**Hand-over note: visit to a harbour and inland survey office**

They chart harbours, rivers and reservoirs. Their crewed launch is too deep for the margins, and some reservoirs allow no fuel on the water. They want an unmanned catamaran survey boat of the 2.5 m class, with a sonar lifter, a sensor mast and its own hand trolley. We would build 40 a year.

What they need:

- 60 kg of payload, of which up to 20 kg hangs under the lifter.
- 10 knots in transit with the sonar raised, and 8 hours at 4 knots with it lowered.
- Lowered, the sonar's face lies at least 200 mm below the keels. Raised, it lies at least 200 mm above them. The change takes at most 20 s, and the sonar stays put without power.
- Their sonar head is 150 mm wide, 240 long and 100 deep. Its top has four M8 threads, 110 by 150 mm apart, and two 6 mm dowels.
- Two satellite antennas with 5/8-11 threads stand at least 1.4 m apart. The obstacle sensors see ahead and to both sides.
- Complete on its trolley, the boat passes a door 1.6 m wide and 2.5 m high and weighs no more than 250 kg.
- For the van it comes apart without unbolting. No piece is wider than 1.1 m or heavier than 75 kg.
- On the trolley, without payload, it takes 2 g bumps.
- It works in fresh and salt water, sun, rain and spray. Electronics are protected to IP66.
- With any one compartment holed, the decks stay above water.

The builder is a small plastics and metalwork shop. It has no laminating room and nobody trained to lay up composites.

# The design

**What sets the size**

Eight hours without fuel means batteries. Four packs of 33.3 V and 50 Ah hold 6.66 kWh, which allows 800 W on average for 8.3 hours. They weigh 60 kg, so they decide the hull volume and the trim.

I budget 200 kg for boat and trolley. My piece-by-piece sum runs nearer 220 kg, so for strength I take 195 kg for the boat alone.

**Two hulls that unpin from a pod**

A one-piece twin hull would be about 1.4 m wide, and the van allows 1.1 m. So two slim hulls, 950 mm between centres, plug onto a central pod that holds electronics, lifter and mast.

Each hull carries two welded frames of 316 tube. The bottom tube of a frame slides into a 40 mm aluminium crossbeam and is locked by a pin. The frame's top eye slides over a socket on the pod's side and takes a second pin. The eye is slotted and the socket shimmed, because formed shells vary.

A hull with its packs weighs about 67 kg, with some 67 % on the fore frame. At 2 g that is 67 × 0.67 × 19.6 = 0.88 kN. It acts 205 mm outboard of the beam's end, and the joints are 186 mm apart in height, so the top joint pulls with 0.88 × 205/186 = 0.97 kN. The pod's 5 mm plastic sides should not carry that. A steel tie inside the pod joins each pair of sockets, so the hulls hang on each other. The frame's bottom tube, 20 by 4 mm, sees about 880 N × 91 mm / 684 mm³ = 117 MPa; annealed 316 yields at about 205 MPa. With the pod's share, the crossbeam sees (880 N × 88 mm + 300 N × 33 mm) / 3,003 mm³ = 29 MPa at its cradle, where 6061-T6 bears about 240 MPa. The tie's pull is 970 N / 147 mm² = 7 MPa.

**Shells without laminating**

Welded 3 mm aluminium weighs 8.1 kg/m², and 5 mm ASA weighs 5.4. ASA also stands sunlight, and vacuum forming suits 40 boats a year. It asks for draft on every wall and rounded edges. A router then trims the shells, cuts the openings and faces the seats for gaskets and fittings. Hull and deck overlap by 20 mm, and the hull's lip is cut at 4° so that both bond faces are parallel.

The hatches close on foam gaskets, squeezed from 9.5 to 6.8 mm. Bulkheads and floors are cut from ABS sheet.

**Level afloat, and with a hole**

Thrusters and mast weigh on the stern half, so both packs of each hull lie forward. Three bulkheads divide each hull into bow, battery, drive and stern bays. Foam fills part of the bow and stern bays. Every bay but the bow's has a leak probe and a drain. I leave out bilge pumps: on an alarm the boat is called home.

**Thrust from 1.5 kW a side**

Two thrusters steer by difference, which saves rudders and their actuators. A geared drive could use a smaller motor but would add gears and oil under water. I choose a frameless motor that drives the propeller directly: 5.5 N m at 2,600 rpm is 1.5 kW.

The printed nylon propeller has 140 mm diameter and 200 mm pitch. It turns in a duct with 2 mm tip gap. A steel hexagon pinned to the shaft takes the torque, so the nylon is not loaded by a thin cross pin. The hull's flat counter roofs the duct and keeps air out. A skeg reaches 4 mm below the duct and takes the ground first.

The motor housing is 6061, turned and then finish-bored after welding, so that both end caps line up. Water cools it, and also the pad on which the motor controller stands.

**A sonar that returns to the same place**

The face must travel at least 400 mm. A swinging arm from the pod's floor would be nearly 590 mm long, and 1 mm of play at a stop 100 mm from its pivot would move the head 6 mm. A vertical slide keeps the head's angle.

An extruded aluminium fin carries the head. Two acetal blocks on the fin, 310 mm apart, slide on two 50 mm tubes. Their 0.6 mm play allows 0.11° of tilt, and adjustable V-jaws under the floor steady the fin further. The stroke is 500 mm.

A lead screw's nut would trap silt, so I use a rack and pinion, whose open teeth shed it. The worm gearmotor gives 12 N m on a 20 mm pitch radius, which is 600 N. The load is 20 kg of payload and about 10 kg of moving structure, or 294 N. The worm locks itself. The motor stays in the dry cabin, and its shaft passes a seal into a free-draining trunk.

**Mast, antennas and cables**

The lifter's guide tubes also carry the mast head, with its sensors and a braced bar for aerials and side cameras. The satellite antennas stand on the pod's two roofs, 1,580 mm apart.

The sonar cable rises inside the fin and returns through an energy chain. One plugged umbilical joins each hull to the pod, with auxiliary power, data and the contactor circuit. A stop button opens both drive contactors and the lifter's supply but leaves the computers running.

**The trolley at 2 g**

The crossbeams lie in four cradles and are strapped down. At 2 g, with the trolley's own weight, the more loaded end puts about 1.4 kN on each castor. With the castor turned outward, its wheel stands 226 mm outboard of the post. In the 28 by 4 mm axle that gives 1,400 × 226 / 1,594 mm³ = 198 MPa. The top rail reaches 625 N × 440 mm / 1,594 mm³ = 173 MPa if its ends are taken as free. S235 yields at 235 MPa.

**Assembly and service**

The hulls are fitted out before their decks are bonded on. The pod is strapped to the trolley, the empty hulls are plugged in and pinned, and then the packs go in, through the 176 by 311 mm openings of the fore hatches. A thruster comes off downward on six M6 screws and brings its controller with it. A screw-in port in each stern deck reaches the controller's cables.

**Check against the note**

*Size:* met. The hulls are 2.48 m long over the fender and together 1.40 m wide. The highest whip tip is 2.20 m above the floor. The door is 1.6 m wide and 2.5 m high.

*Mass:* met on paper as drawn, at 200 kg budgeted and about 220 kg summed, against 250. Deeper hulls and stronger motors can bring the sum to 236 kg, so the finished boat must go on the scales with its trolley.

*Parting for the van:* met in the joints, which are pins, plugs and straps, and in width, as the widest piece is the pod with its 0.93 m mast bar. The 75 kg limit is to be confirmed by weighing. I expect 67 kg for a hull with packs and about 60 kg for the pod.

*Sonar:* met. The face lies 247 mm below the keels or 253 mm above them, where 200 mm is asked, changes over in 12.5 s of the 20 s allowed, and stays put on the worm. The flange takes the customer's head on four M8 screws, 110 by 150 mm apart, and two 6 mm dowels.

*Antennas and view:* met. The antennas' 5/8-11 studs are 1,580 mm apart, against at least 1,400 mm, and the lidar sees ahead and to both sides. Astern, the energy chain hides about 22° from the lidar, and the base of the middle whip another 13°.

*Payload:* the lifter's 20 kg is met, as the load of 294 N is about half the gearmotor's 600 N. The whole 60 kg is to be tested afloat. I estimate 75 mm of freeboard at the transom.

*Endurance:* 8.3 hours if 4 knots takes no more than 800 W, electronics included, and the packs are run flat; to be tested with the sonar lowered, and with aged packs.

*10 knots:* missed with payload; without it, to be tested, with no reserve. I estimate 350 N of drag without payload. That is 1.8 kW of useful power from 3 kW at the shafts. With payload or low packs I expect less speed. So the motors must be stronger, with propellers, controllers, leads and fuses to match; towing the boat with 60 kg aboard has to show by how much.

*2 g:* met in the frames, beams, ties, top rails and castors. To be tested in the plastic decks, by which the hulls hang, and in the axles, which heavier hulls can bring from 198 to 214 MPa, close to yield; with such hulls the axle tube must be thicker. The castors carry about 70 kg at rest. At 2 g their 1.4 kN is 143 kg, and heavier hulls can add 11 kg. That is too much for castors rated at 100 kg, so these are rated at 180 kg, a sixth above that sum. Their trail is 20 mm, as a longer one would load the axles further.

*IP66, sun and salt water:* to be tested.

*One holed compartment:* missed at full payload. Without payload I expect the decks to stay clear. With 60 kg aboard, a flooded battery or drive bay puts that deck under. More freeboard would need deeper hulls. The leak alarm doesn't cure that, so they must be made deeper, by what a sum with each bay flooded and 60 kg aboard gives. At 67 kg, each hull can gain 8 kg at most, its stronger motor included, and past 47 mm of added depth the sonar's fin must grow too, to stay 200 mm below the keels.

I haven't yet drawn the deeper hulls, the thicker axles and the stronger motors into the model that follows. The hulls and axles hold up its release; the motors hold up only the series, as a first boat has to be towed for them.

design.py (build123d, millimetres) builds the pieces and their assembly, and ends with product, the parts list, where each made piece names the folder of its shop programs. Its other words: bodies: what moves as one, the first standing still; joins: how the copies of a body hold; joints: a tree, each at 0 in the pose drawn; stops: copies that meet at the end of a range; couples: gears, screws, belts and cables; cables: drawn only; order: each copy with the way it comes from, and how far; show: about six seconds of the product at work; carries: the load of its use; yearly: how many are made in a year; spec: the ratings, loads, sizes and flows of such a product; drives: what moves each axis; tools: tool points with their payload; balances: it walks, flies, swims or balances; harnesses: wires and cables with their ends, holds and runs, cut to length. Part 1 of 4:

FILE: design.py
"""Unmanned catamaran survey boat, 2.5 m, with sonar lifter and sensor mast, on its trolley. The bow points to -y, port is +x."""

import functools
import math

from build123d import *


# ---- Hulls. Heights are from the seam amidships.
WALL, DRAFT, LIP_DRAFT = 5, 4, 3
HULL_X, SEAM_Z = 475, 500
BOW_Y, STERN_Y, SHOULDER_Y, HALF_BEAM, BOW_R = -1233, 1216, -440, 187, 39
SHEER_FROM, SHEER, SHEER_R, LAP, GLUE = -380, 0.1, 3000, 20, 0.2
DECK_H, DECK_EDGE_R = 112, 16
FOREDECK = [(-1260, 152), (-950, 193), (-610, 196)]
STEP_FOOT_Y = -470
KEEL_H, HULL_TOP, QUARTER_R, TRANSOM_Y = -208, 140, 16, STERN_Y - WALL + 0.5
# Keel flat, keel, chine, knuckle and top line: half breadth, shoulder, bulge, half breadth of the stem, stem, height, height at the stem
HULL_LINES = [(10, -400, -580, 3, -760, KEEL_H, KEEL_H), (32, -400, -660, 13, -925, KEEL_H, KEEL_H), (172, -220, -640, 13, -1090, -112, -44),
              (181.2, -400, -826, 18.3, -1221.2, -12, 76), (189.2, -400, -830, 20.2, -1224.4, HULL_TOP, HULL_TOP)]
# The bottom rises gently to a flat counter, which stays under water and roofs the whole duct, so that it draws no air
COUNTER_H, COUNTER_FROM, RUN_ANGLE = -90, 900, 15
COVER_Y, COVER_D, COVER_HOLE, COVER_H, COVER_T = -772, 215, 175, 206, 3
HATCH_PITCH, HATCH_MID = 385, 210
HATCH_Y = [HATCH_MID + k * HATCH_PITCH for k in (-1, 0, 1)]
RIM_R, ROOT_R = 13, 6
HATCH, LID_WALL, LID_H, LID_R, COAMING_H, COAMING_IN, OPENING_IN, GASKET_T = (240, 375), 3, 25, 30, 20, 8, 32, 9.53

# ---- Pod
POD_FLOOR_Z, POD_SEAM_Z, KNUCKLE_Z, FORE_ROOF_Z, AFT_ROOF_Z, WELL_Z = 678, 760, 792, 975, 910, 840
POD_NOSE_Y, POD_FORE_Y, POD_AFT_Y, POD_TAIL_Y, POD_HALF, POD_CORNER_R = -730, -585, 1020, 1150, 300, 85
POD_TUMBLE, TUB_FLARE, TOP_RAKE, TUB_RAKE = 15, 20, (45, 0), (110, 20)
SADDLE_Y = (20, 270)
WELL, WELL_Y, ROOF_EDGE_R, BOSS_H = (410, 580), 310, 22, 12
POD_LID, POD_LID_Y = (340, 340), (-205, 798)
GNSS_Y = (-535, 1045)
GUARD_HALF, GUARD_Y, GUARD_WALL = 225, -440, 3
STRAP_X, STRAP_Z, STRAP_DROP, STRAP_T, STRAP_CAP, STRAP_SCREW_Z, STRAP_ANGLE, STRAP_SCREW_ANGLE = 150, 783, 101, 2, (50, 24, 5), 786, 22, 1.75
ROOF_COUPLER_X, ROOF_FLANGE_D = 82, 30
TAIL_Z, POD_SOCKET_ANGLE, STOP_ANGLE, SWITCH_ANGLE, VENT_ANGLE = 850, 24, -6, -14, 7  # fittings on the pod's tail
SERVICE_PORT, PORT_HOLE, PORT_D, PORT_FLANGE = (165, 195), 140, 128, 165  # in the floor, beside the gearmotor and the limit switches

# ---- Hatch fittings
LID_GAP, LATCH_IN, LATCH_SPAN, HINGE_OUT, HINGE_UP = 4.8, 47, 246, 5, 5
# The shells are faced to their wall under each gasket, hinge, frame foot and deck fitting.
HINGE_FOOT, HINGE_FOOT_X = (26, 40), -9
GASKET_W, LID_RIB, LID_RIB_X = 10, (232, 10, 30), -10
BEDDING = 0.1  # of sealant, under each fitting
LID_TOP = LID_GAP + LID_H + BEDDING
LATCH_GRIP = LID_TOP - COAMING_H + WALL

# ---- Fender: a solid D of skinned, closed-cell polyurethane foam, bonded over the whole of its flat foot and lip
STRIP_D, STRIP_OUT, STRIP_H, STRIP_LIP, STRIP_END_Y, STRIP_RETURN = 46, 14, 24, (3, 54), 1170, 0.27
STRIP_JOINT_Y = -220  # where the moulded bow piece meets the straight profile

# ---- Stock sheet and plate
T15, T19, T30, T48, T63, T95, T127, WASHER_T, CLINCH_HOLE = 1.52, 1.9, 3.04, 4.76, 6.35, 9.53, 12.7, 2, 5.4

# ---- Inside each hull
# Both packs lie forward, against the weight of thrusters and mast, so that the boat floats level. The fore pack slides in under the deck.
PACK_Y, RING_FRAME_Y = (-470, HATCH_Y[0]), -445
BULKHEAD_Y, BULKHEAD_T, FLOOR_H, FLOOR_T, FLOOR_W = (-622, 400, 893), 5, -138, 8, 180
BATTERY, BATTERY_SOCKET, BATTERY_HANDLE = (170, 290, 185), (45, 70, 199), (16, 120, 32)
BATTERY_TRAY, STRAP_SLOT_Y, STRAP_SLOT_H, CHOCK, TAPE = (174, 292, 42), 110, 26, (120, 16, 25), (150, 1.1)
PACK_H = FLOOR_H + FLOOR_T + TAPE[1]
DRIVE_TRAY_H, DRIVE_TRAY_WIDTH, DRIVE_TRAY_LEG = 20, 164, 25
BATTERY_GLAND, BATTERY_TIE, DRIVE_TIES = (42, 68), (70, 170), [(-15, 125), (20, 70), (58, 70)]
DRIVE_GLAND, CHARGE_GLAND_H, CONTROL_GLAND_H = (45, 70), 44, 82
BULKHEAD_VENT, DECK_VENT, STERN_PORT = (120, 70), (-110, 950), (30, 975)
DECK_SOCKETS, DECK_FLANGE_D = [(-100, 1065), (-25, 1065)], 30
# Battery, drive and stern bay each have a leak probe and a drain plug in the bilge; the first are reached through a well in the floor.
LEAK_PROBE, BILGE_PROBE_H, STERN_PROBE_Y, PROBE_HOLES, PROBE_TIE, PROBE_TRAY_TIE = (24, 10, 14), KEEL_H + WALL + 1, 1130, [(-120, 70), (-84, 70)], (-100, -50), (-66, -65)
BILGE_WELL, KEEL_DRAIN_Y, RUN_DRAIN_Y, STERN_DRAIN = (100, 130), 325, 510, (115, 1160)
PACK_LEAD_D, CHARGE_LEAD_D, DRIVE_LEAD_D, PROBE_LEAD_D = 14.1, 9.8, 7.6, 4.2
BOW_FOAM, BOW_FOAM_H, STERN_FOAM, STERN_FOAM_AT = (160, 200, 250), -75, (70, 210, 75), (119, 1015)

# ---- Thrusters, z along the shaft from the housing's fore end
THRUSTER_Y, THRUSTER_H = 915, -174
MOTOR_D, STATOR_D, MOTOR_L, SPIGOT, STACK, GAP_D = 90, 80, 166, 22, (60, 130), 51
STRUT_AT, STRUT_D, STRUT_WALL, STRUT_FROM, STRUT_PROUD = 41, 32, 5, 40.5, 6
TAIL_SEAT_D = 77  # under the stator's, so that both seats are bored in line from the nose
CAP_SCREW_IN, MOUTH_STEP, MOUTH_L = 6, 1, 9.5  # each mouth is wider than its O-ring, which so passes the screw holes untouched
BORING_STOCK = 0.45  # a side, left in the housing until it is welded
TAIL_L, DUCT_SEAT_D, DUCT_SEAT_L, DUCT_SCREW_AT = 46, 50, 22, 35
SHAFT_D, BEARING_D, BEARING_W, SEAL_D, SEAL_W, END_PLAY = 12, 28, 8, 24, 7, 0.3
JOURNAL_D, SEAL_LAND_D, ROTOR_SEAT_D, BEARINGS_AT = 12.01, 11.98, 15.96, (SPIGOT - BEARING_W, MOTOR_L - SPIGOT - END_PLAY)
# The propeller is pitched to take the motor's rated torque at top speed; with less way on, the controller limits the current.
HUB, PIN_AT, PROP_D, PROP_PITCH, TIP_GAP, DUCT = (215, 252), 220, 140, 200, 2, (186, 272)
# A pinned hexagon takes the propeller's thrust and torque. Nut and washer tighten on the shaft's shoulder, not on the nylon hub.
DRIVER_AF, DRIVER_L, DRIVER_PLAY, DRIVE_PIN_L, NUT_SEAT = 27, 12, 0.3, 24, HUB[1] + END_PLAY
SKEG_ROOT, SKEG_SOLE, SKEG_DEPTH, ANODE, NOSE_L = (30, 125), (120, 184), 39, (40, 12), 30
PAD, PAD_Y, PAD_RIM, PAD_RING_T, PAD_GASKET_T, PAD_SQUEEZE = (156, 188), 1002, 22, 18, 3, 0.6
PAD_H = COUNTER_H - PAD_GASKET_T + PAD_SQUEEZE - T127
STRUT_Y = THRUSTER_Y + STRUT_AT

# ---- Frames and crossbeams
FRAME_Y, FRAME_Z, FRAME_TOP, FRAME_D, FRAME_WALL, SPIGOT_WALL = (-400, 850), 652, 838, 20, 2, 4
FRAME_IN, FRAME_OUT, POST_X, STAY_X, STAY_Z, STAY_D, FOOT_X = 215, 638, 360, 604, 822, 18, 146
FOOT, FOOT_SPAN, FOOT_T = (26, 76), 54, T63
COLLAR_D, COLLAR_WALL, COLLAR_L = 24, 1.9, 26
BACKING, BACKING_HOLE = (25, 76, 16), 12.7
SOCKET_X, SOCKET_Z, SOCKET_L, PIN_HOLE, DROP_PIN_L, BEAM_PIN_L = 330, 836, 41, 8.2, 60, 45
SOCKET_TIE_H = 24
# Each eye floats over its socket in height and fore and aft; shims set the socket athwartships
EYE_GAP, EYE_FLOAT, SOCKET_T = 2.5, 3, T15 + T48
BEAM_D, BEAM_WALL, BEAM_HALF, BEAM_PIN_X, BUSH_L = 40, 3, 270, 245, 60
SADDLE, SADDLE_X = (76, 25.5, 24), 215

# ---- Lifter
LIFTER_Y, STROKE = 222, 500
TUBE_D, TUBE_WALL, TUBE_SPAN, HEAD_Z, BUFFER = 50, 3, 264, 1572, (66, 7.9)
BLOCK, BLOCK_Z, BLOCK_SCREWS, CHEEK_SCREWS = (72, 336, 25), (1199, 1509), (-60, -7), [(x, y) for x in (-27, 27) for y in (-102, 92)]
GUIDE_PLAY, GUIDE_FLOAT = 0.6, 3  # the aft bore is a slot, as the acetal grows 1 mm in the sun
POCKET_EASE = 1  # round the fin as extruded; only its port flank seats in the guide blocks
JAW, JAW_V, JAW_NOTCH, JAW_SCREW, JAW_PLAY = (96, 76, 15), 22, (40, 13.5), (37, -43), 0.15  # set to the fin, they keep the rack in mesh
FIN_HALF, FIN_NOSE, FIN_FLAT, FIN_TAIL, FIN_TAIL_R, FIN_WALL, FIN_Z = 20, -72, 13, 100, 5.5, 3.5, (655, 1560)
FIN_RIB, FIN_RIBS = 9.5, [(-55, 24), (-7, 14)]  # the wall is thicker where screws go in
TRUNK, TRUNK_WALL, TRUNK_R, TRUNK_RIM, FOOT_OPENING, SENSOR_SEAT = (120, 360), 4, 10, 20, (102, 188), (90, 76)
FOOT_PLATE_Z = POD_FLOOR_Z + WALL
TRUNK_Z = (FOOT_PLATE_Z + T95, WELL_Z - WALL - T30)
PLUG_L, PLUG_BOLTS = 50, 20
MODULE, TEETH, PINION_Y, PINION_Z, PINION_W, PINION_L, PINION_HUB, KEYWAY = 2, 20, -24, 770, 17, 31, 30, (9.3, 5)
OUTPUT_D, SET_SCREW_IN, HOOD_D, HOOD_WALL = 14, 7, 53, 2.5
RACK_W, RACK_H, RACK_TEETH, RACK_BELOW, RACK_EASE, RACK_SCREWS = 16, 20, 88, 4, 0.3, (45, 190, 335, 520)
RACK_Y, RACK_Z = PINION_Y - MODULE * TEETH / 2 + MODULE - RACK_H - RACK_EASE, PINION_Z - RACK_BELOW * math.pi * MODULE
FLANGE_D, FLANGE_T, FLANGE_BOLTS, GEARBOX_L, PILOT_L = 90, 16, 35, 36, 3
FLAGS, FLAG, FLAG_STUD, SWITCH_GAP = [(-50, 790), (BLOCK_SCREWS[1], 1250)], (24, 28.5), 9, 1.5
LIMITS = [(y, z - travel) for (y, z), travel in zip(FLAGS, (0, STROKE))]
SWITCH_IN = TRUNK[0] / 2 - FIN_HALF - FLAG[1] - SWITCH_GAP
SONAR, SONAR_FLANGE, SONAR_BOLTS, SONAR_DOWELS, SONAR_ANODE = (150, 240, 100), (150, 210), (110, 150), [(-55, 0), (55, 30)], (50, -25)
CHAIN_Y, CHAIN_TOP, CHAIN, CHAIN_PITCH, CHAIN_END_L, CHAIN_CLAMP, LAN_D = (58, 188), 2003, (36, 22), 32, 14, 80, 6

# ---- Mast head
HEAD_TOP, END_PLATE_T = HEAD_Z + T95, T63
BAR_Y, BAR_Z, BAR_D, BAR_WALL, BAR_HALF, BAR_END = 292, 1598, 20, 2, 342, 465
BAR_POST_D, BAR_POST_TOP, BRACE_D, BRACE = 28, 1716, 16, (322, 1700)
WHIP_X, WHIP_L, MID_WHIP, SIDE_CAMERA_X, SIDE_CAMERA = 365, 544, (-50, 45), 425, (44, 40, 56)
N_THREAD, N_STUD, MOUNT_FLANGE, FERRULE_L, SPARE_MOUNT = (15.88, 1.058), 19, (34, 4), 80, (66, -36)  # N bulkhead, 5/8-24 UNEF
SENSOR_Y, CAMERA_SHELF_Z, LIDAR_SHELF_Z, BRACKET_W, BRACKET_Y = -46, 1556, 1644, 58, (-80, 30)
RADAR, RADAR_BOLTS, BRACKET_SCREWS = (88, 24, 72), 30, [(22, 1590), (22, 1606)]
DOME_Z, DOME_BOLTS = 1510, 92
HEAD_TIE_Y = 425
GNSS_POST_L = 73
PANEL, PANEL_Z, PANEL_SCREWS = (356, 44), 872, (342, 30)
PANEL_COAX, PANEL_DATA = (-160, -135, -110, -85), (-55, -15, 35, 75, 115, 155)

# ---- Electronics
TRAY, TRAY_Y, TRAY_Z, MOUNTS = (430, 290), (-205, 880), FOOT_PLATE_Z + 20, (400, 260)
BOARD, BOARD_R, BOARD_T, BOARD_HOLES_IN, STANDOFF_L = (100, 80), 2, 1.6, 5, 12
POWER_BOARD_AT, CONTROL_BOARD_AT = (85, 65), (-95, 75)
BRIDGE_AT, HEAT_BLOCK, THERMAL_PAD_T = (-35, 17), (25, 18, 8), 1.25
X, Y, Z = Vector(1, 0, 0), Vector(0, 1, 0), Vector(0, 0, 1)
# Bought units: size, place on their tray or plate, and each socket's plug, place and way out
UNITS = {
    "Fuse block": ((130, 60, 60), (0, -125), {
        "in1": ("SB50", (-42, -33, 48), -Y), "in2": ("SB50", (42, -33, 48), -Y), "plus": ("ring M6", (-45, 0, 63), Z), "minus": ("ring M6", (45, 0, 63), Z),
        "charge": ("XT90", (20, 33, 24), Y), "aux": ("Mega-Fit 2x1", (-10, 33, 16), Y)}),
    "Contactor": ((44, 56, 56), (-45, -5), {"in": ("ring M6", (0, -15, 59), Z), "out": ("ring M6", (0, 15, 59), Z), "coil": ("Micro-Fit 2x1", (0, 31, 16), Y)}),
    "Motor controller": ((80, 56, 32), (0, 40), {
        "plus": ("ring M6", (-28, 16, 35), Z), "minus": ("ring M6", (28, 16, 35), Z), "U": ("ring M6", (-20, -16, 35), Z), "V": ("ring M6", (0, -16, 35), Z), "W": ("ring M6", (20, -16, 35), Z),
        "can": ("JST GH 2", (0, 21, 35), Z), **{f"leak{k}": ("JST XH 2", (12 * (k - 1), 5, 35), Z) for k in range(3)}}),
    "Computer": ((180, 130, 55), (90, -60), {"power": ("Micro-Fit 2x1", (70, 50, 58), Z), "lan": ("RJ45", (35, 50, 58), Z), "serial": ("JST XH 3", (-60, 50, 58), Z),
                                             "usb": ("USB-C", (-10, 50, 58), Z)}),
    "RTK receiver": ((120, 80, 40), (-110, -70), {
        "fore": ("SMA", (40, -25, 43), Z), "aft": ("SMA", (-45, -25, 43), Z), "power": ("JST VH 2", (-45, 20, 43), Z), "data": ("JST GH 4", (0, 20, 43), Z),
        "usb": ("USB-C", (40, 10, 43), Z)}),
    "Motion sensor": ((50, 50, 28), (0, -230), {"data": ("JST GH 4", (0, 0, 31), Z)}),
    "Network switch": ((240, 70, 36), (65, -85), {
        **{f"lan{k}": ("RJ45", (-100 + 38 * k, -15, 39), Z) for k in range(6)}, "lan6": ("RJ45", (-100, 18, 39), Z), "lan7": ("RJ45", (100, 18, 39), Z), "power": ("Micro-Fit 2x1", (0, 18, 39), Z)}),
    "Radio": ((100, 70, 36), (-138, -80), {
        **{f"rf{k}": ("SMA", (-30 + 24 * k, -20, 39), Z) for k in range(4)}, "lan": ("RJ45", (-10, 18, 39), Z), "power": ("JST VH 2", (30, 38, 18), Y)}),
    "Converter": ((110, 80, 32), (-115, 70), {"in1": ("Mega-Fit 2x1", (35, 27, 35), Z), "in-1": ("Mega-Fit 2x1", (-20, 27, 35), Z), "out": ("Mini-Fit 2x2", (35, -10, 35), Z),
                                              "remote": ("JST GH 2", (8, 27, 35), Z)}),
}
SOCKET_MOUTH = {"SB50": (35.5, 16), "XT90": (21, 10), "Mega-Fit 2x1": (13, 8), "Mini-Fit 2x2": (10, 10), "JST VH 2": (8, 9), "USB-C": (9, 3.5),
                "Micro-Fit 2x1": (7, 7), "JST GH 2": (6, 4), "JST XH 2": (7.5, 6), "JST GH 4": (8, 4), "JST XH 3": (10, 6), "RJ45": (14, 13)}

# ---- Trolley
TROLLEY_D, TROLLEY_WALL, TROLLEY_Y, TROLLEY_X, CASTOR_X = 28, 1.2, (-520, 1290), 182, 388
POST_WALL, HEAVY_WALL = 2, 4  # posts and handle; axles and top rails
BASE_Z, TOP_BAR_Z, TOP_RAIL_Z, POST_TOP, HANDLE_Z, HANDLE_R, RAIL_X = 98, 626, 596, 642, 922, 60, (150, 357)
CASTOR_Z, CASTOR_POST_TOP, WHEEL_D, TRAIL, CASTOR_TURN = 84, 142, 62, 20, (20, -40, 0, 0)
JOINT_D, BAND_W, BAND_T, SLEEVE_L, SLEEVE_WALL = 32, 28, 0.76, 40, 1.9
TIE_DOWN_X = 150  # straps hold each crossbeam to a bar under it

# ---- Standard screws: standard, thread, length
SCREWS = {
    "Frame screw": ("ISO7380", 8, 20), "Socket screw": ("ISO7380", 8, 20), "Saddle screw": ("ISO4762", 8, 65), "Pad screw": ("ISO4762", 6, 30),
    "Cap screw": ("ISO7380", 4, 12), "Duct screw": ("ISO7380", 4, 12), "Cam screw": ("ISO7380", 4, 8), "Drive screw": ("ISO4762", 4, 10), "Unit screw": ("ISO4762", 4, 10),
    "Mount screw": ("ISO4762", 4, 8), "Board screw": ("ISO4762", 3, 6), "Foot plate screw": ("ISO4762", 8, 25), "Head screw": ("ISO4762", 8, 25),
    "Block screw": ("ISO4762", 6, 30), "Jaw screw": ("ISO4762", 6, 25), "Rack screw": ("ISO4762", 5, 25), "Gearmotor screw": ("ISO4762", 6, 45), "Sonar screw": ("ISO4762", 8, 20),
    "Radar screw": ("ISO4762", 4, 8), "Dome screw": ("ISO4762", 4, 8), "Camera screw": ("ISO7380", 4, 12), "Post screw": ("ISO7380", 8, 20), "Chain screw": ("ISO4762", 4, 8),
    "Guide screw": ("ISO4762", 4, 35), "Strap screw": ("ISO7380", 4, 20), "Panel screw": ("ISO7380", 4, 20), "Bracket screw": ("ISO7380", 4, 6), "Anode screw": ("ISO4762", 6, 20),
    "Sensor screw": ("ISO4762", 4, 10), "Controller screw": ("ISO4762", 4, 10),
}
SIDES = (1, -1)
UP, DOWN = (Align.CENTER, Align.CENTER, Align.MIN), (Align.CENTER, Align.CENTER, Align.MAX)


def slope(angle):
    return math.tan(math.radians(angle))


def border(faces):
    """The edges round a patch of faces."""
    edges = [e for f in faces for e in f.edges()]
    return [e for e in edges if sum(e.is_same(other) for other in edges) == 1]


def level(part, z, inside):
    """The edges of part at height z that lie within the rectangle inside = (y, width, length)."""
    y, width, length = inside
    return [e for e in part.edges() if all(abs(p.Z - z) < 0.01 and abs(p.X) < width / 2 and abs(p.Y - y) < length / 2 for p in (e @ 0, e @ 0.5, e @ 1))]


def at(point, z_dir=Z, x_dir=None):
    """The place at point whose z axis looks along z_dir."""
    return Plane(Vector(point), x_dir=x_dir, z_dir=z_dir).location


def corners(width, length):
    return [(x * width / 2, y * length / 2) for x in SIDES for y in SIDES]


def half_section(*points):
    """The (radius, z) outline of a round piece."""
    with BuildSketch(Plane.XZ) as section:
        Polygon(*points, align=None)
    return section.sketch


def pierce(d, points):
    """Round holes in the sketch that is being drawn."""
    with Locations(list(points)):
        Circle(d / 2, mode=Mode.SUBTRACT)


def bore(d, depth, places, above=1):
    """Holes in the piece that is being built, down each place's z axis."""
    with Locations([place * Pos(0, 0, above) for place in places]):
        Cylinder(d / 2, depth + above, align=DOWN, mode=Mode.SUBTRACT)


def around(radius, z, count=4, start=45):
    """Places on a cylinder, looking outward."""
    return [Rot(0, 0, start + 360 * k / count) * at((radius, 0, z), X) for k in range(count)]


def plate(size, radius, thickness, *holes):
    """A rectangular plate; each of holes is (diameter, points)."""
    with BuildPart() as piece:
        with BuildSketch():
            RectangleRounded(*size, radius)
            for d, points in holes:
                pierce(d, points)
        extrude(amount=thickness)
    return piece.part


def tube(d, wall, length):
    with BuildPart() as piece:
        with BuildSketch():
            Circle(d / 2)
            Circle(d / 2 - wall, mode=Mode.SUBTRACT)
        extrude(amount=length)
    return piece.part


def member_place(start, end):
    way = Vector(end) - Vector(start)
    return at(start, way, X if way.Y else Y)


def member(d, wall, ends, *copes):
    """A tube between two points of a frame, drawn along z. Each end is square (None) or coped to a tube (direction, diameter)."""
    back, length = member_place(*ends).inverse(), math.dist(*ends)
    short = [d / 5 if cope else 0 for cope in copes]
    with BuildPart() as piece:
        with Locations((0, 0, short[0])):
            add(tube(d, wall, length - sum(short)))
        for point, cope in zip(ends, copes):
            if cope:
                with Locations(back * at(point, cope[0])):
                    Cylinder(cope[1] / 2 + 0.02, 8 * d, mode=Mode.SUBTRACT)
    return piece.part


def channel(inside, length, leg, thickness):
    """Sheet bent to a U along y, standing on z = 0; the inner radius is the thickness and a half."""
    with BuildPart() as piece:
        with BuildSketch(Plane.XZ) as section:
            Rectangle(inside + 2 * thickness, leg, align=(Align.CENTER, Align.MIN))
            with Locations((0, thickness)):
                Rectangle(inside, leg, align=(Align.CENTER, Align.MIN), mode=Mode.SUBTRACT)
            fillet(section.vertices().group_by(Axis.Y)[1], 1.5 * thickness)
            fillet(section.vertices().group_by(Axis.Y)[0], 2.5 * thickness)
        extrude(amount=length / 2, both=True)
    return piece.part


def ears(name):
    """Where a bought unit is screwed down."""
    size, (x, y), _ = UNITS[name]
    return [(x + s * (size[0] / 2 + 6), y) for s in SIDES]


def board_holes(middle=(0, 0)):
    return [(middle[0] + x, middle[1] + y) for x, y in corners(*(s - 2 * BOARD_HOLES_IN for s in BOARD))]


# ---------------------------------------------------------------- hull shells
def deck_plan(inset, z):
    """The deck's outline: round stem, one arc to each shoulder, straight sides, square stern."""
    half, nose, stern = HALF_BEAM - inset, BOW_R - inset, STERN_Y - inset
    entry = 2 * math.atan2(HALF_BEAM - BOW_R, SHOULDER_Y - BOW_Y - BOW_R)
    x, y = nose * math.cos(entry), BOW_Y + BOW_R - nose * math.sin(entry)
    with BuildSketch(Plane.XY.offset(z)) as plan:
        with BuildLine():
            ThreePointArc((-x, y), (0, BOW_Y + inset), (x, y))
            TangentArc((x, y), (half, SHOULDER_Y), tangent=(math.sin(entry), math.cos(entry)))
            FilletPolyline((half, SHOULDER_Y), (half, stern), (-half, stern), (-half, SHOULDER_Y), radius=nose - 17)
            TangentArc((-half, SHOULDER_Y), (-x, y), tangent=(0, -1))
        make_face()
    return plan.sketch


def sheer(height, to):
    """The side view of all that lies between the sheer line, raised by height, and the level to."""
    with BuildSketch(Plane.YZ) as side:
        Polygon((BOW_Y - 60, height + (SHEER_FROM - BOW_Y + 60) * SHEER), (BOW_Y - 60, to), (STERN_Y + 10, to), (STERN_Y + 10, height), (SHEER_FROM, height), align=None)
        fillet(side.vertices().filter_by_position(Axis.X, -1000, 0), SHEER_R)
    return side.sketch


def sheer_rise(y):
    """The sheer line's height over the seam amidships."""
    run = max(SHEER_FROM + SHEER_R * math.tan(math.atan(SHEER) / 2) - y, 0)
    return SHEER_R - math.sqrt(SHEER_R ** 2 - run ** 2) if run < SHEER_R * math.sin(math.atan(SHEER)) else (SHEER_FROM - y) * SHEER


def coaming_plan(lid, wall, z, stations):
    inset = COAMING_IN + wall * (1 - slope(DRAFT))
    with BuildSketch(Plane.XY.offset(z - wall)) as plan:
        with Locations([(0, y) for y in stations]):
            RectangleRounded(*(size - 2 * inset for size in lid), LID_R - inset)
    return plan.sketch


@functools.cache
def deck_body(wall=0, skirt=0):
    """The deck as a solid; with a wall, the room under it, which is also its forming tool."""
    with BuildPart() as body:
        extrude(deck_plan(wall - skirt * slope(DRAFT), -skirt), 204 + skirt, dir=(0, 0, 1), taper=DRAFT)
        with BuildSketch(Plane.YZ) as side:
            with BuildLine():
                ThreePointArc(FOREDECK)
                Polyline(FOREDECK[-1], (STEP_FOOT_Y, DECK_H), (1300, DECK_H), (1300, -100), (FOREDECK[0][0], -100), FOREDECK[0])
            make_face()
            fillet(side.vertices().filter_by_position(Axis.X, -1000, 0), 30)
            if wall:
                offset(amount=-wall)
        extrude(amount=300, both=True, mode=Mode.INTERSECT)
        fillet(border([f for f in body.faces() if f.normal_at().Z > 0.5]), DECK_EDGE_R - wall)
        with BuildSketch(Plane.XY.offset(COVER_H - wall - 14)):
            with Locations((0, COVER_Y)):
                Circle(COVER_D / 2 + 22 - wall * slope(22.5))
        extrude(amount=14, taper=45)
        extrude(coaming_plan(HATCH, wall, DECK_H, HATCH_Y), COAMING_H, taper=DRAFT)
        row = (HATCH_MID, HATCH[0], 3 * HATCH_PITCH)
        fillet(level(body.part, DECK_H - wall, row), ROOT_R + wall)
        fillet(level(body.part, DECK_H + COAMING_H - wall, row) + level(body.part, COVER_H - wall, (COVER_Y, 300, 300)), RIM_R - wall)
    return body.part


def hull_line(half, shoulder, bulge, nose, stem, z, stem_z):
    """Control points of one of the hull's lines: straight from aft to the shoulder, the bow's curve, and round the stem."""
    corner, cheek = Vector(half, bulge, z), Vector(nose, stem, stem_z)
    return [Vector(half, 1300, z), Vector(half, 650 + shoulder / 2, z), Vector(half, shoulder, z), corner, corner + (cheek - corner) * 0.96, cheek, Vector(0, stem, stem_z)]


def hull_net(wall):
    """The control net of the port side, frame by frame: round keel, bottom panel, round chine, side panel, round knuckle, lip."""
    panel = lambda low, high, start, end: [low, *(low + (high - low) * share for share in (start, (start + end) / 2, end))]
    net = [[flat, *panel(keel, chine, 0.25, 0.92), *panel(chine, knuckle, 0.12, 0.96), *panel(knuckle, top, 0.07, 1)] for flat, keel, chine, knuckle, top in zip(*(hull_line(*line) for line in HULL_LINES))]
    mitred = lambda row: [row[k // 2] if k % 2 == 0 else (row[k // 2] + row[k // 2 + 1]) / (1 + row[k // 2].normalized().dot(row[k // 2 + 1].normalized())) for k in range(2 * len(row) - 1)]
    inward = [mitred([(net[min(i + 1, 6)][j] - net[max(i - 1, 0)][j]).cross(net[i][min(j + 1, 12)] - net[i][max(j - 1, 0)]).normalized() for j in range(0, 13, 2)]) for i in range(0, 7, 2)]
    return [[p + n * wall for p, n in zip(frame, normals)] for frame, normals in zip(net, zip(*map(mitred, zip(*inward))))]


@functools.cache
def hull_body(wall=0):
    """The chined hull as a solid; with a wall, the room in it, which is also its forming tool."""
    net = [[*frame[:-1], Vector(frame[-1].X, frame[-1].Y, HULL_TOP + wall / 2)] for frame in hull_net(wall)]
    net += [[Vector(-p.X, p.Y, p.Z) for p in frame] for frame in net[-2::-1]]
    skin = [Face.make_bezier_surface([frame[j:j + 3] for frame in net[i:i + 3]]) for i in range(0, 12, 2) for j in range(0, 12, 2)]
    curve = lambda points: [Edge.make_bezier(*points[k:k + 3]) for k in range(0, len(points) - 1, 2)]
    across = [Edge.make_line(net[0][j], net[-1][j]) for j in (0, -1)]
    ends = [curve([frame[j] for frame in net]) + [across[j]] for j in (0, -1)] + [curve(net[0]) + curve(net[-1]) + across]
    run_from = COUNTER_FROM - (COUNTER_H + 260) / slope(RUN_ANGLE)
    with BuildPart() as body:
        add(Solid(Shell(skin + [Face(Wire(edges)) for edges in ends])))
        with BuildSketch(Plane.YZ) as run:
            Polygon((-1400, -260), (run_from, -260), (COUNTER_FROM, COUNTER_H), *[(TRANSOM_Y + z * slope(LIP_DRAFT), z) for z in (COUNTER_H, 164)], (-1400, 164), align=None)
            fillet(run.vertices().filter_by_position(Axis.Y, COUNTER_H - 1, 0), 26)
            if wall:
                offset(amount=-wall)
        extrude(amount=300, both=True, mode=Mode.INTERSECT)
        stern = [f for f in body.faces() if f.bounding_box().min.Y > run_from]
        fillet([e for e in border(stern) if e.center().Z < 100], QUARTER_R - wall)
    return body.part


# ---------------------------------------------------------------- pod shells
def pod_plan(inset, z, rake=(0, 0)):
    """The pod's outline: straight sides, a bowed nose and tail, round corners. rake moves nose and tail aft."""
    fore, aft = POD_FORE_Y + rake[0], POD_AFT_Y + rake[1]
    with BuildSketch(Plane.XY.offset(z)) as plan:
        with BuildLine():
            ThreePointArc((-POD_HALF, fore), (0, POD_NOSE_Y + rake[0]), (POD_HALF, fore))
            Line((POD_HALF, fore), (POD_HALF, aft))
            ThreePointArc((POD_HALF, aft), (0, POD_TAIL_Y + rake[1]), (-POD_HALF, aft))
            Line((-POD_HALF, aft), (-POD_HALF, fore))
        make_face()
        fillet(plan.vertices(), POD_CORNER_R)
        if inset:
            offset(amount=-inset)
    return plan.sketch


@functools.cache
def pod_top_body(wall=0, skirt=0):
    """The pod's top as a solid: upright band, leaning sides, two roofs and the well between them."""
    knuckle = KNUCKLE_Z - wall * slope((POD_TUMBLE + DRAFT) / 2)
    with BuildPart() as body:
        extrude(pod_plan(wall - skirt * slope(DRAFT), POD_SEAM_Z - skirt), knuckle - POD_SEAM_Z + skirt, dir=(0, 0, 1), taper=DRAFT)
        inset = wall + (knuckle - POD_SEAM_Z) * slope(DRAFT)
        loft([pod_plan(inset, knuckle), pod_plan(inset + 190 * slope(POD_TUMBLE), knuckle + 190, TOP_RAKE)], ruled=True)
        with BuildSketch(Plane.YZ) as side:
            Polygon((-900, 600), (1300, 600), (1300, AFT_ROOF_Z), (SADDLE_Y[1], AFT_ROOF_Z), (SADDLE_Y[0], FORE_ROOF_Z), (-900, FORE_ROOF_Z), align=None)
            fillet(side.vertices().filter_by_position(Axis.X, *SADDLE_Y), 150)
            if wall:
                offset(amount=-wall)
        extrude(amount=400, both=True, mode=Mode.INTERSECT)
        fillet(border([f for f in body.faces() if f.normal_at().Z > 0.9]), ROOF_EDGE_R - wall)
        with BuildSketch(Plane.XY.offset(WELL_Z - wall)):
            with Locations((0, WELL_Y)):
                RectangleRounded(*(size + 2 * wall * (1 - slope(DRAFT)) for size in WELL), 25 + wall)
        well = extrude(amount=150, taper=-DRAFT, mode=Mode.PRIVATE)
        add(well.fillet(6 + wall, well.edges().group_by(Axis.Z)[0]), mode=Mode.SUBTRACT)
        roof = [f for f in body.faces() if f.normal_at().Z > 0.9 and f.center().Z > WELL_Z + 20]
        fillet([e for e in border(roof) if abs((e @ 0.5).X) < WELL[0] / 2 + 18 and abs((e @ 0.5).Y - WELL_Y) < WELL[1]], RIM_R - wall)
        for y, post, z in zip(POD_LID_Y, GNSS_Y, (FORE_ROOF_Z, AFT_ROOF_Z)):
            extrude(coaming_plan(POD_LID, wall, z, [y]), COAMING_H, taper=DRAFT)
            fillet(level(body.part, z - wall, (y, *POD_LID)), ROOT_R + wall)
            fillet(level(body.part, z + COAMING_H - wall, (y, *POD_LID)), RIM_R - wall)
            with Locations((0, post, z - wall)):
                Cone(42 - wall * 0.3, 24 - wall * 0.3, BOSS_H, align=UP)
            fillet(level(body.part, z + BOSS_H - wall, (post, 60, 60)), 20 - wall)
    return body.part


@functools.cache
def tub_body(wall=0, skirt=0):
    """The pod's bottom as a solid: flat floor, flared sides, and an upright lip that goes into the top."""
    inset, rise = WALL + GLUE, POD_SEAM_Z - POD_FLOOR_Z
    knuckle = POD_SEAM_Z + wall * 0.49
    with BuildPart() as body:
        lip, floor = POD_SEAM_Z + LAP + skirt, POD_FLOOR_Z + wall
        plans = [pod_plan(inset + rise * slope(TUB_FLARE) + wall * 0.7, floor, (TUB_RAKE[0] - wall * 0.4, TUB_RAKE[1] - wall * 0.2)), pod_plan(inset + wall * 0.93, knuckle, (wall * 0.1, 0)), pod_plan(inset + wall - (lip - knuckle) * slope(LIP_DRAFT), lip)]
        loft(plans, ruled=True)
        fillet(body.edges().group_by(Axis.Z)[0], 14 - wall)
        fillet(level(body.part, knuckle, (0, 3000, 3000)), 22 - wall)
    return body.part


@functools.cache
def lid_body(size, wall=0, skirt=0):
    grow = skirt * slope(DRAFT) - wall
    with BuildPart() as body:
        with BuildSketch(Plane.XY.offset(-skirt)):
            RectangleRounded(size[0] + 2 * grow, size[1] + 2 * grow, LID_R + grow)
        extrude(amount=LID_H + skirt - wall, taper=DRAFT)
        fillet(body.edges().group_by(Axis.Z)[-1], 7 - wall)
    return body.part


# ---------------------------------------------------------------- hulls
FOOT_HOLES = [(0, s * FOOT_SPAN / 2) for s in SIDES]
PAD_HOLES = [(s * (PAD[0] - PAD_RIM) / 2, k * (PAD[1] - PAD_RIM) / 2) for s in SIDES for k in (-1, 0, 1)]
# The drain in the keel is bedded on the inside, and leaves the bottom flush.
DRAIN_SEATS = [Pos(0, KEEL_DRAIN_Y, KEEL_H + WALL + 0.7), Pos(0, RUN_DRAIN_Y, COUNTER_H - (COUNTER_FROM - RUN_DRAIN_Y) * slope(RUN_ANGLE)) * Rot(180 + RUN_ANGLE, 0, 0),
               at((*STERN_DRAIN, COUNTER_H), -Z)]
DECK_FEET = [Pos(s * FOOT_X, y, DECK_H) for y in FRAME_Y for s in SIDES]


def opening(lid, z, stations):
    with BuildSketch(Plane.XY.offset(z + COAMING_H + 1)) as holes:
        with Locations([(0, y) for y in stations]):
            RectangleRounded(*(size - 2 * OPENING_IN for size in lid), 10)
    return holes.sketch


def pad_opening(y=0, z=0):
    """The motor controller, which stands on the thruster's pad, passes here."""
    with BuildSketch(Plane.XY.offset(z)) as hole:
        with Locations((0, y)):
            RectangleRounded(*(size - 2 * PAD_RIM for size in PAD), 10)
    return hole.sketch


def hull_scarf(z):
    """The outline of the lip's bond face, which lies parallel to the inside of the deck's skirt"""
    return deck_plan(WALL + GLUE + z * slope(DRAFT), z)


def make_hull():
    with BuildPart() as hull:
        add(hull_body())
        extrude(sheer(LAP, 200), 300, both=True, mode=Mode.SUBTRACT)
        extrude(hull_scarf(KEEL_H - 10), HULL_TOP - KEEL_H, dir=(0, 0, 1), taper=DRAFT, mode=Mode.INTERSECT)
        add(hull_body(WALL), mode=Mode.SUBTRACT)
        extrude(pad_opening(PAD_Y, COUNTER_H - 1), WALL + 2, mode=Mode.SUBTRACT)
        bore(6.6, 6, [at((x, PAD_Y + y, COUNTER_H), -Z) for x, y in PAD_HOLES])
        bore(20.5, 7, DRAIN_SEATS)
    return hull.part


@functools.cache
def make_port_deck():
    with BuildPart() as deck:
        add(deck_body())
        extrude(sheer(0, -30), 300, both=True, mode=Mode.SUBTRACT)
        add(deck_body(WALL, 20), mode=Mode.SUBTRACT)
        extrude(opening(HATCH, DECK_H, HATCH_Y), -8, mode=Mode.SUBTRACT)
        bore(COVER_HOLE, 6, [Pos(0, COVER_Y, COVER_H)])
        bore(9, 6, [foot * Pos(hole) for foot in DECK_FEET for hole in FOOT_HOLES])
        bore(20.5, 6, [Pos(x, y, DECK_H) for x, y in DECK_SOCKETS])
        bore(12.5, 6, [Pos(*DECK_VENT, DECK_H)])
        bore(PORT_HOLE, 6, [Pos(*STERN_PORT, DECK_H)])  # the hand's way to controller, glands and socket nuts
    return deck.part


def make_starboard_deck():
    with BuildPart() as deck:
        add(make_port_deck())
        mirror(about=Plane.YZ, mode=Mode.REPLACE)
    return deck.part


def strip_out(z):
    """How far the middle of the fender's round lies outside the seam, at height z."""
    return STRIP_OUT - z * slope(DRAFT)


def fender_path():
    """The centre line of the port bow fender: along the outer side, up the sheer, round the stem and a short way back."""
    entry = 2 * math.atan2(HALF_BEAM - BOW_R, SHOULDER_Y - BOW_Y - BOW_R)
    flank = BOW_R + (SHOULDER_Y - BOW_Y - BOW_R) / math.sin(entry)

    def on_flank(share, side=1):
        z = STRIP_H + sheer_rise(SHOULDER_Y - flank * math.sin(entry * share))
        return Vector(side * (HALF_BEAM - flank + (flank + strip_out(z)) * math.cos(entry * share)), SHOULDER_Y - (flank + strip_out(z)) * math.sin(entry * share), z)

    edges = [Edge.make_tangent_arc((HALF_BEAM + strip_out(STRIP_H), STRIP_JOINT_Y, STRIP_H), -Y, on_flank(0))]
    for point in (on_flank(0.2), on_flank(1), on_flank(1, -1), on_flank(1 - STRIP_RETURN, -1)):
        edges.append(Edge.make_tangent_arc(edges[-1] @ 1, edges[-1] % 1, point))
    return edges


@functools.cache
def deck_skin(thick):
    """The deck's drafted side as a solid, grown by thick."""
    with BuildPart() as layer:
        extrude(deck_plan(-thick - 20 * slope(DRAFT), -20), 190, dir=(0, 0, 1), taper=DRAFT)
    return layer.part


@functools.cache
def make_port_bow_fender():
    """Moulded to the shape of the bow, so that it neither kinks at the stem nor pulls at its bond."""
    path = fender_path()
    end, across = path[-1] @ 1, (path[-1] % 1).cross(Z).normalized()
    with BuildPart() as fender:
        with BuildSketch():
            cut = [(p.X, p.Y) for p in (end - Y * 4 + across * STRIP_D * s for s in SIDES)]
            Polygon((-300, BOW_Y - 50), (300, BOW_Y - 50), (300, STRIP_JOINT_Y), (0, STRIP_JOINT_Y), *cut, align=None)
        extrude(amount=200)
        add(deck_skin(STRIP_LIP[0]), mode=Mode.INTERSECT)
        extrude(sheer(STRIP_LIP[1], 300), 400, both=True, mode=Mode.SUBTRACT)
        extrude(sheer(STRIP_H + 5, -30), 400, both=True, mode=Mode.SUBTRACT)
        with BuildSketch(Plane(path[0] @ 0, x_dir=-X, z_dir=path[0] % 0)):
            Circle(STRIP_D / 2)
        sweep(path=Wire(path))
        add(deck_skin(BEDDING), mode=Mode.SUBTRACT)
    return fender.part


def make_starboard_bow_fender():
    with BuildPart() as fender:
        add(make_port_bow_fender())
        mirror(about=Plane.YZ, mode=Mode.REPLACE)
    return fender.part


def make_rub_strip():
    """Drawn along z about the middle of its round, with the foot toward -x."""
    with BuildPart() as strip:
        with BuildSketch():
            Circle(STRIP_D / 2)
            with Locations((BEDDING - STRIP_OUT, 0)):
                Rectangle(STRIP_LIP[0] - BEDDING, STRIP_LIP[1] - STRIP_H + STRIP_OUT * slope(DRAFT), align=Align.MIN)
                Rectangle(STRIP_D, STRIP_D, align=(Align.MAX, Align.CENTER), mode=Mode.SUBTRACT)
        extrude(amount=(STRIP_END_Y - STRIP_JOINT_Y) / 2, both=True)
    return strip.part


def make_foredeck_cover():
    with BuildPart() as cover:
        Cylinder(COVER_D / 2, COVER_T, align=UP)
    return cover.part


def bulkhead(y, *holes):
    """A wall that fills hull and deck at y, drawn flat with x across and y up"""
    section = lambda room, y, low, high: (Face(Wire.make_polygon([(-300, y, low), (300, y, low), (300, y, high), (-300, y, high)])) & room).faces()[0]
    seam = sheer_rise(y) + LAP + 1
    roof = section(deck_body(WALL, 20), y + BULKHEAD_T, seam, 300).bounding_box().max.Z - 0.05
    with BuildPart() as wall:
        with BuildSketch():
            for room, low, high in ((hull_body(WALL), -300, seam), (deck_body(WALL, 20), seam, 300)):
                edges = [Plane.XZ.offset(-y).to_local_coords(edge) for edge in section(room, y, low, high).edges()]
                make_face(Wire.combine([edge if edge.geom_type == GeomType.LINE else Edge.make_spline(edge.positions([k / 40 for k in range(41)])) for edge in edges], 1e-4).edges())
            with Locations((0, roof)):
                Rectangle(2 * HALF_BEAM, LAP, align=UP[1:], mode=Mode.SUBTRACT)
            for d, points in holes:
                pierce(d, points)
        extrude(amount=BULKHEAD_T)
    return wall.part


def make_fore_bulkhead():
    return bulkhead(BULKHEAD_Y[0], (12.5, [BULKHEAD_VENT]))


def make_ring_frame():
    """It props the deck at the fore frame, carries the battery floor, and holds down the fore pack, which slides through it."""
    top = PACK_H + T19 + BATTERY[2] + 2 - FLOOR_H
    with BuildPart() as frame:
        add(bulkhead(RING_FRAME_Y))
        with BuildSketch() as window:
            with Locations((0, FLOOR_H)):
                Rectangle(FLOOR_W + 8, top, align=UP[1:])
                Rectangle(BATTERY_HANDLE[0] + 12, top + BATTERY_HANDLE[2], align=UP[1:])
            fillet(window.vertices(), 3)
        extrude(amount=BULKHEAD_T, mode=Mode.SUBTRACT)
    return frame.part


def make_mid_bulkhead():
    return bulkhead(BULKHEAD_Y[1], (25.5, [(s * BATTERY_GLAND[0], BATTERY_GLAND[1]) for s in SIDES]), (12.5, [BULKHEAD_VENT, PROBE_HOLES[0]]))


def make_aft_bulkhead():
    """Watertight: a leak at the thruster floods only the short bay behind it."""
    glands = [(s * DRIVE_GLAND[0], DRIVE_GLAND[1]) for s in SIDES] + [(0, CONTROL_GLAND_H)]
    return bulkhead(BULKHEAD_Y[2] + BULKHEAD_T, (20.5, [(0, CHARGE_GLAND_H)]), (16.5, glands), (12.5, [BULKHEAD_VENT, *PROBE_HOLES]))


def make_battery_floor():
    length = BULKHEAD_Y[1] - BULKHEAD_Y[0] - BULKHEAD_T
    with BuildPart() as floor:
        with BuildSketch():
            RectangleRounded(FLOOR_W, length, 3)
            with Locations((0, length / 2)):
                RectangleRounded(BILGE_WELL[0], 2 * BILGE_WELL[1], 20, mode=Mode.SUBTRACT)
        extrude(amount=FLOOR_T)
    return floor.part


KEELSON_Y = (-380, BULKHEAD_Y[1] - BILGE_WELL[1])  # water passes both its ends
KEELSON = (10, KEELSON_Y[1] - KEELSON_Y[0], FLOOR_H - KEEL_H - WALL)


def block(size):
    with BuildPart() as piece:
        Box(*size, align=UP)
    return piece.part


def make_keelson():
    return block(KEELSON)


def make_battery_chock():
    return block(CHOCK)


def make_bow_foam():
    return block(BOW_FOAM)


def make_stern_foam():
    return block(STERN_FOAM)


def make_battery_tray():
    with BuildPart() as tray:
        add(channel(*BATTERY_TRAY, T19))
        with BuildSketch(Plane.YZ):
            with Locations((STRAP_SLOT_Y, STRAP_SLOT_H)):
                SlotOverall(32, 5)
        extrude(amount=100, both=True, mode=Mode.SUBTRACT)
    return tray.part


DRIVE_BAY = BULKHEAD_Y[2] - BULKHEAD_Y[1] - BULKHEAD_T


def make_drive_tray():
    """Drawn upside down. Its ends lie on a ledge of each bulkhead; its units stand under the aft hatch."""
    with BuildPart() as tray:
        add(channel(DRIVE_TRAY_WIDTH, DRIVE_BAY - 4, DRIVE_TRAY_LEG, T30))
        bore(CLINCH_HOLE, 4, [at((x, -y, 0), -Z) for name in DRIVE_UNITS for x, y in ears(name)])
    return tray.part


def make_backing_plate():
    """Bonded inside a shell; the holes are blind, so that no water follows the screws in."""
    with BuildPart() as piece:
        Box(*BACKING, align=UP)
        bore(8, BACKING_HOLE, [at((x, y, 0), -Z) for x, y in FOOT_HOLES])
    return piece.part


# ---------------------------------------------------------------- hatches
def latch_points(size):
    return [(size[0] / 2 - LATCH_IN, s * LATCH_SPAN / 2) for s in SIDES]


def lid(size):
    with BuildPart() as piece:
        add(lid_body(size))
        add(lid_body(size, LID_WALL, 10), mode=Mode.SUBTRACT)
        bore(16.5, 5, [Pos(x, y, LID_H) for x, y in latch_points(size)])
    return piece.part


def make_hull_hatch():
    return lid(HATCH)


def make_pod_lid():
    return lid(POD_LID)


def make_lid_rib():
    """Keeps the lid flat on its gasket between hinge and latch."""
    return block(LID_RIB)


def gasket_outlines(size):
    return [(*(s - 2 * OPENING_IN + grow for s in size), radius) for grow, radius in ((1 + 2 * GASKET_W, 18), (1, 10))]


def gasket(size):
    outer, inner = gasket_outlines(size)
    with BuildPart() as piece:
        with BuildSketch():
            RectangleRounded(*outer)
            RectangleRounded(*inner, mode=Mode.SUBTRACT)
        extrude(amount=GASKET_T)
    return piece.part


def make_hatch_gasket():
    return gasket(HATCH)


def make_lid_gasket():
    return gasket(POD_LID)


# ---------------------------------------------------------------- thrusters
def housing_blank(stock=0):
    """The housing as turned; stock is left in both seats and mouths, which are bored after welding."""
    def mouth(seat):
        wide = seat + MOUTH_STEP
        return [(seat - stock, MOUTH_L + 1.5 + stock / slope(20)), (wide - BORING_STOCK, MOUTH_L), *[(wide, MOUTH_L)] * (not stock), (wide - stock, 0.5 + stock), (wide + 0.5, 0), (MOTOR_D / 2, 0)]

    with BuildPart() as blank:
        revolve(half_section(*mouth(STATOR_D / 2), *[(r, MOTOR_L - z) for r, z in mouth(TAIL_SEAT_D / 2)[::-1]],
                             (TAIL_SEAT_D / 2 - stock, STACK[1]), (STATOR_D / 2 - stock, STACK[1])), Axis.Z)
    return blank.part


def make_motor_housing(stock=0):
    with BuildPart() as housing:
        add(housing_blank(stock))
        bore(STRUT_D, 16, around(MOTOR_D / 2, STRUT_AT, 1, 0))
        bore(4.5, 8, around(MOTOR_D / 2, CAP_SCREW_IN) + around(MOTOR_D / 2, MOTOR_L - CAP_SCREW_IN))
    return housing.part


def spigot(way, d):
    """An end cap's outline for a seat of diameter d: from its shoulder, over the O-ring groove, to the floor of the bearing seat."""
    collar, r, groove, seat = d / 2 + MOUTH_STEP - 0.1, d / 2 - 0.03, d / 2 - 2.45, BEARING_D / 2 + 0.01
    points = [(collar, 0), (collar, MOUTH_L - 1), (r, MOUTH_L), (r, 13), (groove, 13), (groove, 17), (r, 17), (r, SPIGOT - 1), (r - 1, SPIGOT),
              (seat + 0.5, SPIGOT), (seat, SPIGOT - 0.5), (seat, SPIGOT - BEARING_W)]
    return [(x, way * z) for x, z in points]

def make_nose_cap():
    with BuildPart() as cap:
        with BuildSketch(Plane.XZ):
            with BuildLine():
                RadiusArc((ANODE[0] / 2, -NOSE_L), (MOTOR_D / 2, -8), -44)
                Polyline((MOTOR_D / 2, -8), (MOTOR_D / 2, 0), *spigot(1, STATOR_D), (10, SPIGOT - BEARING_W), (10, 8), (0, 8), (0, -NOSE_L), (ANODE[0] / 2, -NOSE_L))
            make_face()
        revolve(axis=Axis.Z)
        bore(4, 11, around(STATOR_D / 2 + MOUTH_STEP, CAP_SCREW_IN))
        bore(6, 13, [at((0, 0, -NOSE_L), -Z)])
    return cap.part


def make_tail_cap():
    seat, seals = DUCT_SEAT_D / 2, TAIL_L - 2 * SEAL_W - 1
    with BuildPart() as cap:
        revolve(half_section(*spigot(-1, TAIL_SEAT_D), (10, BEARING_W - SPIGOT), (10, seals), (SEAL_D / 2, seals), (SEAL_D / 2, TAIL_L - 1), (SEAL_D / 2 + 0.5, TAIL_L), (seat - 1, TAIL_L),
                             (seat, TAIL_L - 1), (seat, TAIL_L - DUCT_SEAT_L), (seat + 5, TAIL_L - DUCT_SEAT_L), (MOTOR_D / 2, 6), (MOTOR_D / 2, 0)), Axis.Z)
        bore(4, 11, around(TAIL_SEAT_D / 2 + MOUTH_STEP, -CAP_SCREW_IN))
        bore(4, 10.5, around(seat, DUCT_SCREW_AT))
    return cap.part


def shaft_blank(stock=0):
    """The shaft as turned; stock is left on the journals and the seal land for grinding."""
    journal, land, seat = JOURNAL_D / 2 + stock, SEAL_LAND_D / 2 + stock, ROTOR_SEAT_D / 2
    (start, shoulder), end = BEARINGS_AT, NUT_SEAT + 14
    with BuildPart() as blank:
        revolve(half_section((0, start), (journal - 0.5, start), (journal, start + 0.5), (journal, SPIGOT), (7.5, SPIGOT), (7.5, STACK[0] - 2), (seat, STACK[0]), (seat, STACK[1]),
                             (10, STACK[1]), (10, STACK[1] + 6), (7.5, STACK[1] + 6), (7.5, shoulder), (journal, shoulder), (journal, shoulder + BEARING_W), (land, shoulder + BEARING_W + 1),
                             (land, NUT_SEAT - 1), (land - 0.4, NUT_SEAT), (3.1, NUT_SEAT), (3.1, NUT_SEAT + 2.5), (4, NUT_SEAT + 2.5), (4, end - 1), (3, end), (0, end)), Axis.Z)
    return blank.part


def make_propeller_shaft():
    with BuildPart() as shaft:
        add(shaft_blank())
        bore(4, SHAFT_D + 1, around(SHAFT_D / 2, PIN_AT, 1, 0))
    return shaft.part


def driver_blank():
    """Hexagon bar, with a flat square to the drive pin."""
    with BuildPart() as blank:
        with BuildSketch():
            RegularPolygon(DRIVER_AF / 2, 6, major_radius=False)
            Circle(SHAFT_D / 2, mode=Mode.SUBTRACT)
        extrude(amount=DRIVER_L / 2, both=True)
        chamfer(blank.edges().filter_by(GeomType.CIRCLE), 0.5)
    return blank.part


def make_propeller_driver():
    with BuildPart() as driver:
        add(driver_blank())
        bore(4, DRIVER_AF + 1, around(DRIVER_AF / 2, 0, 1, 90))
    return driver.part


STRUT_L = PAD_H + T127 + STRUT_PROUD - THRUSTER_H - STRUT_FROM


def make_thruster_strut():
    """It passes through the pad and is welded on top; the gland screws into its end."""
    with BuildPart() as strut:
        add(tube(STRUT_D, STRUT_WALL, STRUT_L))
        bore(25, 12, [Pos(0, 0, STRUT_L)])
    return strut.part


def make_thruster_skeg():
    """Drawn with x down from the housing; it takes the ground before the duct, and its weld keeps clear of both O-rings' seats."""
    with BuildPart() as skeg:
        with BuildSketch() as outline:
            Polygon((0, SKEG_ROOT[0]), *[(SKEG_DEPTH, z) for z in SKEG_SOLE], (SKEG_DEPTH - 12, SKEG_SOLE[1]), (0, SKEG_ROOT[1]), align=None)
            fillet(outline.vertices().group_by(Axis.X)[-1], 4)
        extrude(amount=T63)
    return skeg.part


def make_thruster_pad():
    """The water under it cools the motor controller, whose holes are blind."""
    with BuildPart() as pad:
        add(plate(PAD, 10, T127, (6.6, PAD_HOLES), (STRUT_D + 0.2, [(0, STRUT_Y - PAD_Y)])))
        bore(4, 9.5, [Pos(x, y, T127) for x, y in ears("Motor controller")])
    return pad.part


def make_pad_gasket():
    with BuildPart() as piece:
        add(plate(PAD, 10, PAD_GASKET_T, (6.6, PAD_HOLES)))
        extrude(pad_opening(), PAD_GASKET_T, mode=Mode.SUBTRACT)
    return piece.part


def make_pad_ring():
    """Bonded round the opening, from the fold of the run to near the transom; its holes are blind."""
    with BuildPart() as piece:
        add(plate(PAD, 10, PAD_RING_T))
        extrude(pad_opening(), PAD_RING_T, mode=Mode.SUBTRACT)
        bore(6, 13.5, [at((x, y, 0), -Z) for x, y in PAD_HOLES])
    return piece.part


BLADE = [(15, 34, 11), (30, 44, 8.5), (45, 50, 6), (59, 44, 4), (PROP_D / 2 - 1, 24, 2.4)]  # radius, chord, thickness


@functools.cache
def make_port_propeller():
    """Three blades, left-handed."""
    with BuildPart() as blade:
        for radius, chord, thick in BLADE:
            with BuildSketch(Plane.YZ.offset(radius)):
                with Locations((0, sum(HUB) / 2)):
                    Ellipse(chord / 2, thick / 2, rotation=-math.degrees(math.atan2(PROP_PITCH, 2 * math.pi * radius)))
        loft()
    with BuildPart() as prop:
        revolve(half_section((0, HUB[0]), (24, HUB[0]), (18, HUB[1]), (0, HUB[1])), Axis.Z)
        with PolarLocations(0, 3):
            add(blade.part)
        bore(SHAFT_D + 0.2, 40, [Pos(0, 0, HUB[1])])
        with BuildSketch(Plane.XY.offset(PIN_AT + DRIVER_L / 2)):
            RegularPolygon((DRIVER_AF + DRIVER_PLAY) / 2, 6, major_radius=False, rotation=30)
        extrude(amount=-DRIVER_L, mode=Mode.SUBTRACT)
    return prop.part


def make_starboard_propeller():
    with BuildPart() as prop:
        add(make_port_propeller())
        mirror(about=Plane.XZ, mode=Mode.REPLACE)
    return prop.part


def make_duct():
    throat, seat, end = PROP_D / 2 + TIP_GAP, DUCT_SEAT_D / 2, MOTOR_L + TAIL_L
    with BuildPart() as duct:
        with BuildSketch(Plane.XZ) as section:
            Polygon((throat + 2.5, DUCT[0]), (throat + 8, DUCT[0]), (throat + 4, DUCT[1]), (throat + 1, DUCT[1]), (throat, HUB[1]), (throat, HUB[0]), align=None)
            fillet(section.vertices().group_by(Axis.Y)[0], 2.5)
        revolve(axis=Axis.Z)
        with BuildSketch(Plane.YZ.offset(seat + 2), mode=Mode.PRIVATE) as foil:
            with Locations((0, end - DUCT_SEAT_L / 2)):
                Ellipse(4, 10)
        vane = extrude(foil.sketch, throat - seat + 2, mode=Mode.PRIVATE)
        with PolarLocations(0, 4):
            add(vane)
        with Locations((0, 0, end - DUCT_SEAT_L)):
            add(tube(DUCT_SEAT_D + 10, 4.9, DUCT_SEAT_L))
        bore(4.5, 6, around(seat + 5, MOTOR_L + DUCT_SCREW_AT))
        bore(9, 11, around(throat + 8, MOTOR_L + DUCT_SCREW_AT))  # the driver's way in
    return duct.part


# ---------------------------------------------------------------- frames and crossbeams
FOOT_Z = SEAM_Z + DECK_H + FOOT_T
FRAME_TUBE = (FRAME_IN, 0, FRAME_Z), (FRAME_OUT, 0, FRAME_Z)
FRAME_POST = (POST_X, 0, FRAME_Z), (POST_X, 0, FRAME_TOP)
FRAME_STAY = (STAY_X, 0, FRAME_Z), (POST_X, 0, STAY_Z)
FRAME_LEG = (0, 0, FOOT_Z), (0, 0, FRAME_Z)


def pod_inset(z):
    return (KNUCKLE_Z - POD_SEAM_Z) * slope(DRAFT) + (z - KNUCKLE_Z) * slope(POD_TUMBLE)


POD_SIDE = at((POD_HALF - pod_inset(SOCKET_Z), 0, SOCKET_Z), (1, 0, slope(POD_TUMBLE)), (slope(POD_TUMBLE), 0, -1))


def make_frame_tube():
    with BuildPart() as piece:
        add(tube(FRAME_D, SPIGOT_WALL, FRAME_OUT - FRAME_IN))
        bore(PIN_HOLE, FRAME_D + 1, around(FRAME_D / 2, BEAM_PIN_X - FRAME_IN, 1, 0))
    return piece.part


def make_frame_post():
    return member(FRAME_D, FRAME_WALL, FRAME_POST, (X, FRAME_D), None)


def make_frame_stay():
    return member(STAY_D, FRAME_WALL, FRAME_STAY, (X, FRAME_D), (Z, FRAME_D))


def make_frame_leg():
    return member(FRAME_D, FRAME_WALL, FRAME_LEG, None, (X, COLLAR_D))


def make_frame_collar():
    return tube(COLLAR_D, COLLAR_WALL, COLLAR_L)


def make_frame_foot():
    return plate(FOOT, 8, FOOT_T, (9, FOOT_HOLES))


def make_socket_plate():
    return plate(FOOT, 8, T48, (9, FOOT_HOLES))


def make_socket_shim():
    return plate(FOOT, 8, T15, (9, FOOT_HOLES))


def make_frame_eye():
    with BuildPart() as eye:
        with BuildSketch():
            SlotCenterPoint(((POST_X - SOCKET_X) / 2, 0), (0, 0), FRAME_D + 4)
            SlotCenterToCenter(EYE_FLOAT, PIN_HOLE + 0.2, rotation=90, mode=Mode.SUBTRACT)
        extrude(amount=T63)
    return eye.part


def make_frame_cap():
    with BuildPart() as cap:
        Cylinder(FRAME_D / 2, T30, align=UP)
    return cap.part


def make_socket_web():
    top, bottom = ((POD_SIDE * Pos(x, 0, SOCKET_T)).position for x in (-11, 11))
    with BuildPart() as web:
        with BuildSketch():
            Polygon((bottom.X, bottom.Z), *[(SOCKET_X - FRAME_D / 2, FRAME_TOP - EYE_GAP - z) for z in (SOCKET_L - 6, 4)], (top.X, top.Z), align=None)
        extrude(amount=T48)
    return web.part
